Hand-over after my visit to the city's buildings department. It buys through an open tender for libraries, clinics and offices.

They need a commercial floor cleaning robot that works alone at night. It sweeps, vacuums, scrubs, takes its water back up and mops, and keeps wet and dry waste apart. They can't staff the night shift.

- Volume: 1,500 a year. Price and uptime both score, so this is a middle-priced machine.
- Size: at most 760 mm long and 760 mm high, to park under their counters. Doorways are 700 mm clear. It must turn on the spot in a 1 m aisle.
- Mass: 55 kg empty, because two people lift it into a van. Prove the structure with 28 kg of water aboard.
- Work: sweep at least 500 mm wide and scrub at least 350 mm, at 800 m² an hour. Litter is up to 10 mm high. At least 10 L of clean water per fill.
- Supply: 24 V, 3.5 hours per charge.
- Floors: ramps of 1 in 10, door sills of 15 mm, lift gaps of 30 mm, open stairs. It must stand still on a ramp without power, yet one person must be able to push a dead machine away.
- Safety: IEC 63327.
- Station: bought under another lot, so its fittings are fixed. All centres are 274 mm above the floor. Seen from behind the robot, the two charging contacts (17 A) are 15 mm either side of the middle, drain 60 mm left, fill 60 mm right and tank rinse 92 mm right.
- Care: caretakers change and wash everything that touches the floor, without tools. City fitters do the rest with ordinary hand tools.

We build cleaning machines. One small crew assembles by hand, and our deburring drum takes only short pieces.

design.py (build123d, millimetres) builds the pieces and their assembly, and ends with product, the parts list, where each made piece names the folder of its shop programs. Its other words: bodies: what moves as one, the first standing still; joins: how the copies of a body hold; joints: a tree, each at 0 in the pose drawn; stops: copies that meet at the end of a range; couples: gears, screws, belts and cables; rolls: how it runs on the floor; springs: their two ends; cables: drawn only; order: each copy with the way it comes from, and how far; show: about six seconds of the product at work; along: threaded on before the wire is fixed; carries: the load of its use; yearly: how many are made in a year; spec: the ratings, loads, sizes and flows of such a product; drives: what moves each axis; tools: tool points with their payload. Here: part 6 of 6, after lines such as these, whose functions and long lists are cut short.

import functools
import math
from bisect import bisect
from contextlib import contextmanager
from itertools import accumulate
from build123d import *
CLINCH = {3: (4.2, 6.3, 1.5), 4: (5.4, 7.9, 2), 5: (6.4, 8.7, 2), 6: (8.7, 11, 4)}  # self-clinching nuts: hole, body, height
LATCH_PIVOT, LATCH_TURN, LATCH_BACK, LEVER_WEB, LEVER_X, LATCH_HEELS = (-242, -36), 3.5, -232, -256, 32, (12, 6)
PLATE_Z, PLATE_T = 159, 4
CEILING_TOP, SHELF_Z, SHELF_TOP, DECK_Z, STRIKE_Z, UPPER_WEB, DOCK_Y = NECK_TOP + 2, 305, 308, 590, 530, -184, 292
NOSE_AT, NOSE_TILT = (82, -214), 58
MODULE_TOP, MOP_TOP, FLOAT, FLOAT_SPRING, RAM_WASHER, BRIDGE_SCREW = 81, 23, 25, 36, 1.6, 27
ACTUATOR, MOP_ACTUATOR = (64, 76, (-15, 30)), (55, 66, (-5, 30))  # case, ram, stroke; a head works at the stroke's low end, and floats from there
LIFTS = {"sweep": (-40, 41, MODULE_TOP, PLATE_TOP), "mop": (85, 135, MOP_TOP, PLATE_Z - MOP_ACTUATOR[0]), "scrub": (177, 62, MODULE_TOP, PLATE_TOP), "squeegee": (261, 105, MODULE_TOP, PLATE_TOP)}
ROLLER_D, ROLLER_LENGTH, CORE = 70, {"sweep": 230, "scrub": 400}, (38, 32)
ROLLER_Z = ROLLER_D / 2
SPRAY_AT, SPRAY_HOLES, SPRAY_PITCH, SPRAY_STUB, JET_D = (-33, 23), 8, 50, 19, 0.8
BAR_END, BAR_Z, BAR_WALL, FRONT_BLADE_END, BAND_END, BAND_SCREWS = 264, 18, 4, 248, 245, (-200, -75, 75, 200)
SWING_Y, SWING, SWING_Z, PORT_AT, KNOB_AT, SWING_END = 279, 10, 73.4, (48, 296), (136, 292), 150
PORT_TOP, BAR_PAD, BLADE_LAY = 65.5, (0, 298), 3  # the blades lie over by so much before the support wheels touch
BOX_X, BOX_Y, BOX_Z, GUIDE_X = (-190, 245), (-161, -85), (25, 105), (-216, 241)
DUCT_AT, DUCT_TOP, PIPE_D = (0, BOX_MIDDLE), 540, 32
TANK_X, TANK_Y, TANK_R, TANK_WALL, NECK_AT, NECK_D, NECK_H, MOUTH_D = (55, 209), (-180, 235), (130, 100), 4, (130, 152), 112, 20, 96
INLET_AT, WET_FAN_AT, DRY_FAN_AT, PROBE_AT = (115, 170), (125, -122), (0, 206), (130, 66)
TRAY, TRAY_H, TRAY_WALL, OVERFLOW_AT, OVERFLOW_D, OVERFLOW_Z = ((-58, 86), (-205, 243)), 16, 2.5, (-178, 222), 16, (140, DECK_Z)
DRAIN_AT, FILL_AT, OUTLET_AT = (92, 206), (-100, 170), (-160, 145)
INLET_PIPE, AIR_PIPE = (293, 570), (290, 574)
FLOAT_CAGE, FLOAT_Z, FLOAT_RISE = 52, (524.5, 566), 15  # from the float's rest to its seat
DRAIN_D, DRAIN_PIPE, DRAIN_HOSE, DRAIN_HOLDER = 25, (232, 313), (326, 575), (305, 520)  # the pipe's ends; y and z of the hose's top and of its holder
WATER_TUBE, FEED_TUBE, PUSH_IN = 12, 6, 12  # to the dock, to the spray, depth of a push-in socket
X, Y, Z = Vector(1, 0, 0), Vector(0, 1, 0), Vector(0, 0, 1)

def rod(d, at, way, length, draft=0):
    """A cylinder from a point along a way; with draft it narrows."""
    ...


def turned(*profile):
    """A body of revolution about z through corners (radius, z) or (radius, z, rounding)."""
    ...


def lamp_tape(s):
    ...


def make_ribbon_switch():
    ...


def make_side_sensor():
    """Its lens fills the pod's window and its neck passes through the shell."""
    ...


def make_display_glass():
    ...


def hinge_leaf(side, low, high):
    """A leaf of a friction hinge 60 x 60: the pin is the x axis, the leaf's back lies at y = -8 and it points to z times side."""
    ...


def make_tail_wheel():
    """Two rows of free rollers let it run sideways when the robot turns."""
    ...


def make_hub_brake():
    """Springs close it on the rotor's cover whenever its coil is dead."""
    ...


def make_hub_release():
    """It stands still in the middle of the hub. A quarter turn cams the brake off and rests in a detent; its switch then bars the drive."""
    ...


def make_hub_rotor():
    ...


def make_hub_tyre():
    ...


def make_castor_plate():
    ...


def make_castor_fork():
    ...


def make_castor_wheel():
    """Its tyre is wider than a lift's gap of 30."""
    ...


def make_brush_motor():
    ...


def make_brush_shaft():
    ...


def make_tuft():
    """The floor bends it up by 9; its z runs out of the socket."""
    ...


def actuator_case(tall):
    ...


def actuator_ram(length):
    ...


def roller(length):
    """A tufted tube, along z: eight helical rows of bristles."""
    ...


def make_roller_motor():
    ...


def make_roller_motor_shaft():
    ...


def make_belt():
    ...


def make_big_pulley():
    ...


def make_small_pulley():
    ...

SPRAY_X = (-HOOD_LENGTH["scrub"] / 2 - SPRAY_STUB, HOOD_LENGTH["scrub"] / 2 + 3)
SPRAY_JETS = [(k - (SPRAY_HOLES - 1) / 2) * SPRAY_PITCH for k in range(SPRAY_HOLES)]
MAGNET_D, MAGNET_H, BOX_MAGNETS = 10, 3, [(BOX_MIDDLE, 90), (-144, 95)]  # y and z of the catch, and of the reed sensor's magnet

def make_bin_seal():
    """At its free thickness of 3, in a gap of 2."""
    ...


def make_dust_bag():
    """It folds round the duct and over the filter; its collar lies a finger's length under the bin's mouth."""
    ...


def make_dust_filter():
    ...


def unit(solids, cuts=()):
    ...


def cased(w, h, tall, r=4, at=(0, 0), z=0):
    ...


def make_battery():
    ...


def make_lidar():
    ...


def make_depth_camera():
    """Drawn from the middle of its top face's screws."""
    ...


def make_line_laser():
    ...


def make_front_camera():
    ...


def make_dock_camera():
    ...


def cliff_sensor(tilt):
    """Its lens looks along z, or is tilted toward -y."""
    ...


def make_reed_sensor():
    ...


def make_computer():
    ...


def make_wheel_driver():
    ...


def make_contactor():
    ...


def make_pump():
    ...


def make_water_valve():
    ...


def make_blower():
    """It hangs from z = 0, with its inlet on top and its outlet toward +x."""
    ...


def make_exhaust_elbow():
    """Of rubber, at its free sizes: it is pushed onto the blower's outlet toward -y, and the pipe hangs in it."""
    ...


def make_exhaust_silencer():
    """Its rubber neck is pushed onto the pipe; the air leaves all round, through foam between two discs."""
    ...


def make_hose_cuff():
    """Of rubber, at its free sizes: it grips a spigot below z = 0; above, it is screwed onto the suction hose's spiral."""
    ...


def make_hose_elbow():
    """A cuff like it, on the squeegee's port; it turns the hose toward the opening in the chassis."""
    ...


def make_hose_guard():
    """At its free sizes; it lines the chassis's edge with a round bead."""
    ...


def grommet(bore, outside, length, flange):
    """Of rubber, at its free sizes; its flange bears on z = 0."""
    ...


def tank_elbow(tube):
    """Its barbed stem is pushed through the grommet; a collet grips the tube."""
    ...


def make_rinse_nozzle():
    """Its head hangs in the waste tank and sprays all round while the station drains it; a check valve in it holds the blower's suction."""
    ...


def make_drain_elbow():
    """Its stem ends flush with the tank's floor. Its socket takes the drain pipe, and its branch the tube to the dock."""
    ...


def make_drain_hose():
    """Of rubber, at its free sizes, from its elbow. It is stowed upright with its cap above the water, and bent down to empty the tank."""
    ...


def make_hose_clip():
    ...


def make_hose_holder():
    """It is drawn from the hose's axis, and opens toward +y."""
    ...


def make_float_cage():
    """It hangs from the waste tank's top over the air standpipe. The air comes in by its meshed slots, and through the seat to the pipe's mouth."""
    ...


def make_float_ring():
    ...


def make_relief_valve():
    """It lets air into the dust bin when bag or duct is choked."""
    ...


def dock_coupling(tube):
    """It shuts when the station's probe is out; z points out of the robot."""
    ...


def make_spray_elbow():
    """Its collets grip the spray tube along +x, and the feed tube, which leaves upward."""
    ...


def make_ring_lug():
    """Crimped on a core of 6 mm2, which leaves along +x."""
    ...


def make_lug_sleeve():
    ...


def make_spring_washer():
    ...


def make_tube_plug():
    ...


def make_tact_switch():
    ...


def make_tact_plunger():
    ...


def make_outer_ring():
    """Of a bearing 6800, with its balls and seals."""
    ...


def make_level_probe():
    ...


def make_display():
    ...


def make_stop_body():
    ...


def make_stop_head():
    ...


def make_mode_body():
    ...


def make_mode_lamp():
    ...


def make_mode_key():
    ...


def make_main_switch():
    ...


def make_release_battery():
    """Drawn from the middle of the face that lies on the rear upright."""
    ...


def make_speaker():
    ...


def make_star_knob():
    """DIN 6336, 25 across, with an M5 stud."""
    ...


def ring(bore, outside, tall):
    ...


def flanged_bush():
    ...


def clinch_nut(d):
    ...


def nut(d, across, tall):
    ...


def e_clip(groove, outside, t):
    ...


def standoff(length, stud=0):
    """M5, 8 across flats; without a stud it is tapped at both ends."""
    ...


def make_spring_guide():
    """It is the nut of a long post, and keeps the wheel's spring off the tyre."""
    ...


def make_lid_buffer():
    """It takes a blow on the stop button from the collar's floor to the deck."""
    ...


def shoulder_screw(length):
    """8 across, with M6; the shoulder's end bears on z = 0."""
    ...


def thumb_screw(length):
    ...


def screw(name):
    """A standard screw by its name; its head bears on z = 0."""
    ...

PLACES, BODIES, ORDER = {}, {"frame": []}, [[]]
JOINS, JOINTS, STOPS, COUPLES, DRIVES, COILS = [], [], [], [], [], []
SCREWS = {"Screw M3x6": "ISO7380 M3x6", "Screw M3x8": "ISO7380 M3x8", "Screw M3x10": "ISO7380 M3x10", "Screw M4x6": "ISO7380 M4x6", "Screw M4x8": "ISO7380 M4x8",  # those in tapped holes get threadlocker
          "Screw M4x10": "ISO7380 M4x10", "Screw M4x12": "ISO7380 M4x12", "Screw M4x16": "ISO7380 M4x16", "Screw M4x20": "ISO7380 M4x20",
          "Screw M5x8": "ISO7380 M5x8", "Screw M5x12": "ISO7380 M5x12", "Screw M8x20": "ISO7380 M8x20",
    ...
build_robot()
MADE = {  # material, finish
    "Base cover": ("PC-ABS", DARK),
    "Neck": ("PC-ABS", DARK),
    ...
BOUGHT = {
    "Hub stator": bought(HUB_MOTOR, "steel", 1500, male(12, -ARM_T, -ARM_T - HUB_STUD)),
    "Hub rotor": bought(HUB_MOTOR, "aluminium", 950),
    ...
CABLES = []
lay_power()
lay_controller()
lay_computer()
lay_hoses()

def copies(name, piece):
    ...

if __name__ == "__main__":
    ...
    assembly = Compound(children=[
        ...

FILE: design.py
        *copies("Hub rotor", make_hub_rotor()),  # Hub rotor
        *copies("Hub tyre", make_hub_tyre()),  # Hub tyre
        *copies("Hub brake", make_hub_brake()),  # Hub brake
        *copies("Hub release", make_hub_release()),  # Hub release
        *copies("Castor plate", make_castor_plate()),  # Castor plate
        *copies("Castor fork", make_castor_fork()),  # Castor fork
        *copies("Castor wheel", make_castor_wheel()),  # Castor wheel
        *copies("Tail wheel", make_tail_wheel()),  # Tail wheel
        *copies("Brush motor", make_brush_motor()),  # Brush motor
        *copies("Brush shaft", make_brush_shaft()),  # Brush shaft
        *copies("Tuft", make_tuft()),  # Tuft
        *copies("Actuator case", actuator_case(ACTUATOR[0])),  # Actuator case
        *copies("Actuator ram", actuator_ram(ACTUATOR[1])),  # Actuator ram
        *copies("Mop actuator case", actuator_case(MOP_ACTUATOR[0])),  # Mop actuator case
        *copies("Mop actuator ram", actuator_ram(MOP_ACTUATOR[1])),  # Mop actuator ram
        *copies("Roller motor", make_roller_motor()),  # Roller motor
        *copies("Roller motor shaft", make_roller_motor_shaft()),  # Roller motor shaft
        *copies("Sweep roller", roller(ROLLER_LENGTH["sweep"])),  # Sweep roller
        *copies("Scrub roller", roller(ROLLER_LENGTH["scrub"])),  # Scrub roller
        *copies("Belt", make_belt()),  # Belt
        *copies("Big pulley", make_big_pulley()),  # Big pulley
        *copies("Small pulley", make_small_pulley()),  # Small pulley
        *copies("Bearing outer ring", make_outer_ring()),  # Bearing outer ring
        *copies("Bearing inner ring", ring(10, 12.9, 5)),  # Bearing inner ring
        *copies("Cross pin", unit([rod(4, (0, 0, 0), Z, 24)])),  # Cross pin
        *copies("Dowel pin", unit([rod(4, (0, 0, 0), Z, 16)])),  # Dowel pin
        *copies("Arm bush", flanged_bush()),  # Arm bush
        *copies("Hinge fixed leaf", hinge_leaf(-1, -30, -0.1)),  # Hinge fixed leaf
        *copies("Hinge moving leaf", hinge_leaf(1, 0.1, 30)),  # Hinge moving leaf
        *copies("Battery", make_battery()),  # Battery
        *copies("Computer", make_computer()),  # Computer
        *copies("Wheel driver", make_wheel_driver()),  # Wheel driver
        *copies("Contactor", make_contactor()),  # Contactor
        *copies("Lidar", make_lidar()),  # Lidar
        *copies("Depth camera", make_depth_camera()),  # Depth camera
        *copies("Line laser", make_line_laser()),  # Line laser
        *copies("Front camera", make_front_camera()),  # Front camera
        *copies("Dock camera", make_dock_camera()),  # Dock camera
        *copies("Side sensor", make_side_sensor()),  # Side sensor
        *copies("Cliff sensor", cliff_sensor(0)),  # Cliff sensor
        *copies("Nose sensor", cliff_sensor(180 - NOSE_TILT)),  # Nose sensor
        *copies("Reed sensor", make_reed_sensor()),  # Reed sensor
        *copies("Ribbon switch", make_ribbon_switch()),  # Ribbon switch
        *copies("Lamp tape left", lamp_tape(-1)),  # Lamp tape left
        *copies("Lamp tape right", lamp_tape(1)),  # Lamp tape right
        *copies("Display", make_display()),  # Display
        *copies("Display glass", make_display_glass()),  # Display glass
        *copies("Stop body", make_stop_body()),  # Stop body
        *copies("Stop head", make_stop_head()),  # Stop head
        *copies("Mode body", make_mode_body()),  # Mode body
        *copies("Mode lamp", make_mode_lamp()),  # Mode lamp
        *copies("Mode key", make_mode_key()),  # Mode key
        *copies("Tact switch", make_tact_switch()),  # Tact switch
        *copies("Tact plunger", make_tact_plunger()),  # Tact plunger
        *copies("Main switch", make_main_switch()),  # Main switch
        *copies("Release button", make_main_switch()),  # Release button
        *copies("Release battery", make_release_battery()),  # Release battery
        *copies("Speaker", make_speaker()),  # Speaker
        *copies("Blower", make_blower()),  # Blower
        *copies("Pump", make_pump()),  # Pump
        *copies("Water valve", make_water_valve()),  # Water valve
        *copies("Level probe", make_level_probe()),  # Level probe
        *copies("Dock coupling", dock_coupling(WATER_TUBE)),  # Dock coupling
        *copies("Rinse coupling", dock_coupling(FEED_TUBE)),  # Rinse coupling
        *copies("Rinse nozzle", make_rinse_nozzle()),  # Rinse nozzle
        *copies("Tank elbow", tank_elbow(WATER_TUBE)),  # Tank elbow
        *copies("Outlet elbow", tank_elbow(FEED_TUBE)),  # Outlet elbow
        *copies("Drain elbow", make_drain_elbow()),  # Drain elbow
        *copies("Drain hose", make_drain_hose()),  # Drain hose
        *copies("Hose clip", make_hose_clip()),  # Hose clip
        *copies("Hose holder", make_hose_holder()),  # Hose holder
        *copies("Float cage", make_float_cage()),  # Float cage
        *copies("Float ring", make_float_ring()),  # Float ring
        *copies("Relief valve", make_relief_valve()),  # Relief valve
        *copies("Exhaust silencer", make_exhaust_silencer()),  # Exhaust silencer
        *copies("Spray elbow", make_spray_elbow()),  # Spray elbow
        *copies("Tube plug", make_tube_plug()),  # Tube plug
        *copies("Pipe seal", grommet(31.1, 41, 6, 3)),  # Pipe seal
        *copies("Elbow seal", grommet(13.6, 20.6, 6, 3)),  # Elbow seal
        *copies("Drain seal", grommet(DRAIN_D - 0.6, 32.8, TANK_WALL, 3)),  # Drain seal
        *copies("Float seal", grommet(FLOAT_CAGE - 0.6, FLOAT_CAGE + 6.7, 6, 1.5)),  # Float seal
        *copies("Probe seal", grommet(7.7, 12.4, 6, 1.5)),  # Probe seal
        *copies("Harness grommet", grommet(17.5, 20.5, 4, 1.5)),  # Harness grommet
        *copies("Riser grommet", grommet(9, 12.4, 6.5, 1.5)),  # Riser grommet
        *copies("Overflow grommet", grommet(OVERFLOW_D - 0.4, 20.5, 4, 1.5)),  # Overflow grommet
        *copies("Hose guard", make_hose_guard()),  # Hose guard
        *copies("Exhaust elbow", make_exhaust_elbow()),  # Exhaust elbow
        *copies("Hose cuff", make_hose_cuff()),  # Hose cuff
        *copies("Hose elbow", make_hose_elbow()),  # Hose elbow
        *copies("Bin seal", make_bin_seal()),  # Bin seal
        *copies("Battery pad", unit([cased(40, 120, 15)])),  # Battery pad
        *copies("Tank pad", unit([cased(20, 20, 5)])),  # Tank pad
        *copies("Neck seal", ring(119, 129, 5)),  # Neck seal
        *copies("Lid buffer", make_lid_buffer()),  # Lid buffer
        *copies("Dust bag", make_dust_bag()),  # Dust bag
        *copies("Dust filter", make_dust_filter()),  # Dust filter
        *copies("Magnet", unit([rod(MAGNET_D, (0, 0, 0), Z, MAGNET_H)])),  # Magnet
        *copies("Star knob", make_star_knob()),  # Star knob
        *copies("Thumb screw", thumb_screw(10)),  # Thumb screw
        *copies("Flat thumb screw", unit([turned((0, -12), (2, -12), (2, 0), (8, 0), (8, 3.5), (0, 3.5))])),  # Flat thumb screw
        *copies("Shoulder screw 6", shoulder_screw(6)),  # Shoulder screw 6
        *copies("Shoulder screw 12", shoulder_screw(12)),  # Shoulder screw 12
        *copies("Shoulder screw 30", shoulder_screw(30)),  # Shoulder screw 30
        *copies("Upper standoff", standoff(SHELF_Z - CEILING_TOP, 8)),  # Upper standoff
        *copies("Short standoff", standoff(PLATE_Z - BOX_Z[1] - 4)),  # Short standoff
        *copies("Spring guide", make_spring_guide()),  # Spring guide
        *copies("Board spacer", ring(3.2, 6, 4)),  # Board spacer
        *copies("Thrust washer", ring(8.4, 16, 1.6)),  # Thrust washer
        *copies("Thin washer", ring(8.4, 16, 1)),  # Thin washer
        *copies("Ram washer", ring(6.4, 18, RAM_WASHER)),  # Ram washer
        *copies("Contact washer", ring(6.4, 12, 1.6)),  # Contact washer
        *copies("Spring washer", make_spring_washer()),  # Spring washer
        *copies("Ring lug", make_ring_lug()),  # Ring lug
        *copies("Lug sleeve", make_lug_sleeve()),  # Lug sleeve
        *copies("Sealing washer", ring(4.3, 9, 0.8)),  # Sealing washer
        *copies("Washer M12", ring(13, 24, 2.5)),  # Washer M12
        *copies("Lock nut M4", nut(4, 7, 5)),  # Lock nut M4
        *copies("Lock nut M5", nut(5, 8, 6.2)),  # Lock nut M5
        *copies("Lock nut M6", nut(6, 10, 7)),  # Lock nut M6
        *copies("Lock nut M8", nut(8, 13, 9.2)),  # Lock nut M8
        *copies("Lock nut M12", nut(12, 18, 14.4)),  # Lock nut M12
        *copies("Clinch nut M3", clinch_nut(3)),  # Clinch nut M3
        *copies("Clinch nut M4", clinch_nut(4)),  # Clinch nut M4
        *copies("Clinch nut M5", clinch_nut(5)),  # Clinch nut M5
        *copies("Clinch nut M6", clinch_nut(6)),  # Clinch nut M6
        *copies("Clinch stud", unit([rod(4, (0, 0, 0), Z, 12)])),  # Clinch stud
        *copies("Clinch standoff", ring(3, CLINCH[3][0], 6)),  # Clinch standoff
        *copies("Panel nut M16", nut(16, 19, 2.5)),  # Panel nut M16
        *copies("Panel nut M19", nut(19, 22, 3)),  # Panel nut M19
        *copies("Panel nut M20", nut(20, 24, 3)),  # Panel nut M20
        *copies("Latch clip", e_clip(3.2, 7, 0.6)),  # Latch clip
        *copies("Handle clip", e_clip(6, 12, 0.7)),  # Handle clip
        *copies("Stub clip", e_clip(8, 16, 1)),  # Stub clip
        *copies("Screw M3x6", screw(SCREWS["Screw M3x6"])),  # Screw M3x6
        *copies("Screw M3x8", screw(SCREWS["Screw M3x8"])),  # Screw M3x8
        *copies("Screw M3x10", screw(SCREWS["Screw M3x10"])),  # Screw M3x10
        *copies("Screw M4x6", screw(SCREWS["Screw M4x6"])),  # Screw M4x6
        *copies("Screw M4x8", screw(SCREWS["Screw M4x8"])),  # Screw M4x8
        *copies("Screw M4x10", screw(SCREWS["Screw M4x10"])),  # Screw M4x10
        *copies("Screw M4x12", screw(SCREWS["Screw M4x12"])),  # Screw M4x12
        *copies("Screw M4x16", screw(SCREWS["Screw M4x16"])),  # Screw M4x16
        *copies("Screw M4x20", screw(SCREWS["Screw M4x20"])),  # Screw M4x20
        *copies("Screw M5x8", screw(SCREWS["Screw M5x8"])),  # Screw M5x8
        *copies("Screw M5x12", screw(SCREWS["Screw M5x12"])),  # Screw M5x12
        *copies("Screw M8x20", screw(SCREWS["Screw M8x20"])),  # Screw M8x20
        *copies("Cap screw M5x8", screw(SCREWS["Cap screw M5x8"])),  # Cap screw M5x8
        *copies("Cap screw M5x12", screw(SCREWS["Cap screw M5x12"])),  # Cap screw M5x12
        *copies("Cap screw M6x12", screw(SCREWS["Cap screw M6x12"])),  # Cap screw M6x12
        *copies("Sunk screw M3x8", screw(SCREWS["Sunk screw M3x8"])),  # Sunk screw M3x8
        *copies("Sunk screw M3x10", screw(SCREWS["Sunk screw M3x10"])),  # Sunk screw M3x10
        *copies("Sunk screw M4x8", screw(SCREWS["Sunk screw M4x8"])),  # Sunk screw M4x8
        *copies("Sunk screw M5x12", screw(SCREWS["Sunk screw M5x12"])),  # Sunk screw M5x12
        *copies("Sunk screw M5x16", screw(SCREWS["Sunk screw M5x16"])),  # Sunk screw M5x16
        *copies("Sunk screw M6x16", screw(SCREWS["Sunk screw M6x16"])),  # Sunk screw M6x16
        *copies("Sunk screw M6x20", screw(SCREWS["Sunk screw M6x20"])),  # Sunk screw M6x20
        *copies("Set screw", screw(SCREWS["Set screw"])),  # Set screw
        *copies("Display screw", screw(SCREWS["Display screw"])),  # Display screw
        *copies("Board screw", screw(SCREWS["Board screw"])),  # Board screw
        *copies("Paddle screw", screw(SCREWS["Paddle screw"])),  # Paddle screw
        *copies("Panel screw", screw(SCREWS["Panel screw"])),  # Panel screw
        *copies("Shell screw", screw(SCREWS["Shell screw"])),  # Shell screw
    ])

PIECES = {name: {"folder": name.lower().replace(" ", "_"), "material": material, "finish": finish} for name, (material, finish) in MADE.items()}
WORKING = {"left brush": 1080, "right brush": 1080, "sweep roller": 1440, "scrub roller": -1440}
LIFTED = {**{f"{name} lift": ACTUATOR[2][1] for name in LIFTS}, **{f"{name} float": 0 for name in LIFTS}}
PRESSED = {f"{name} {part}": way * ACTUATOR[2][0] for name in ("sweep", "scrub", "squeegee") for part, way in (("lift", 1), ("float", -1))}

SPRAY_LINE = (LIFTS["scrub"][0] + SPRAY_AT[0], ROLLER_Z + SPRAY_AT[1])
FLOWS = [{"of": "water", "bar": 1, "in": [SPRAY_X[0] - 2.5, SPRAY_LINE[0], SPRAY_LINE[1] + 14], "out": [SPRAY_JETS[0], SPRAY_LINE[0], SPRAY_LINE[1] - 3.5], "bore": 0.6},
         {"of": "water", "bar": 0.1, "in": [*PORT_AT, BAR_Z + 5], "out": [*PORT_AT, PORT_TOP - 3], "bore": 20},
         {"of": "water", "bar": 0.1, "in": [*INLET_AT, INLET_PIPE[0] + 3], "out": [*INLET_AT, INLET_PIPE[1] - 3], "bore": 25},
         {"of": "water", "bar": 0.1, "in": [*DRAIN_AT, SHELF_TOP + 3], "out": [DRAIN_AT[0], DRAIN_HOSE[0], DRAIN_HOSE[1] - 30], "bore": 19},
         {"of": "air", "bar": 0.1, "in": [*DUCT_AT, BOX_Z[1] + 4], "out": [*DUCT_AT, DUCT_TOP - 3], "bore": 25},
         {"of": "water", "bar": 0.01, "in": [*OVERFLOW_AT, DECK_Z + 3], "out": [*OVERFLOW_AT, OVERFLOW_Z[0] + 3], "bore": 12}]

product = {
    "name": "OrionStar floor cleaning robot",
    "yearly": 1500,
    "pieces": {**PIECES, **BOUGHT},
    "bodies": BODIES,
    "joins": JOINS,
    "joints": JOINTS,
    "stops": STOPS,
    "couples": COUPLES,
    "drives": DRIVES,
    "springs": COILS,
    "rolls": {"along": [0, -1, 0], "wheels": [["left wheel", "Hub tyre-1"], ["right wheel", "Hub tyre-2"], ["castor wheel", "Castor wheel-1"], ["tail wheel", "Tail wheel-1"]]},
    "cables": CABLES,
    "order": ORDER[0],
    "show": [{"light": True, "move": LIFTED, "seconds": 0.8},
             {"move": {name: 0 for name in PRESSED}, "seconds": 0.6},
             {"move": PRESSED, "seconds": 0.2},
             {"move": {"roll": 500, **WORKING, "squeegee swing": 8}, "seconds": 2.5, "steady": True},
             {"move": {"squeegee swing": 0, "latch": LATCH_TURN, **LIFTED, "mop lift": 0}, "seconds": 0.7},
             {"move": {"lid": 70}, "seconds": 1},
             {"move": {"lid": 0}, "seconds": 0.7},
             {"move": {"latch": 0}, "seconds": 0.2}],
    "tools": [{"on": "Tank shelf-1", "at": [0, 30, SHELF_TOP], "payload_kg": 28}],
    "carries": [{"on": ["Clean tank-1", "Waste tank-1"], "newtons": 275}],
    "spec": {"size": [592, 682, 685], "grams": 55000, "volts": 24, "run_hours": 3.5, "flows": FLOWS},
}
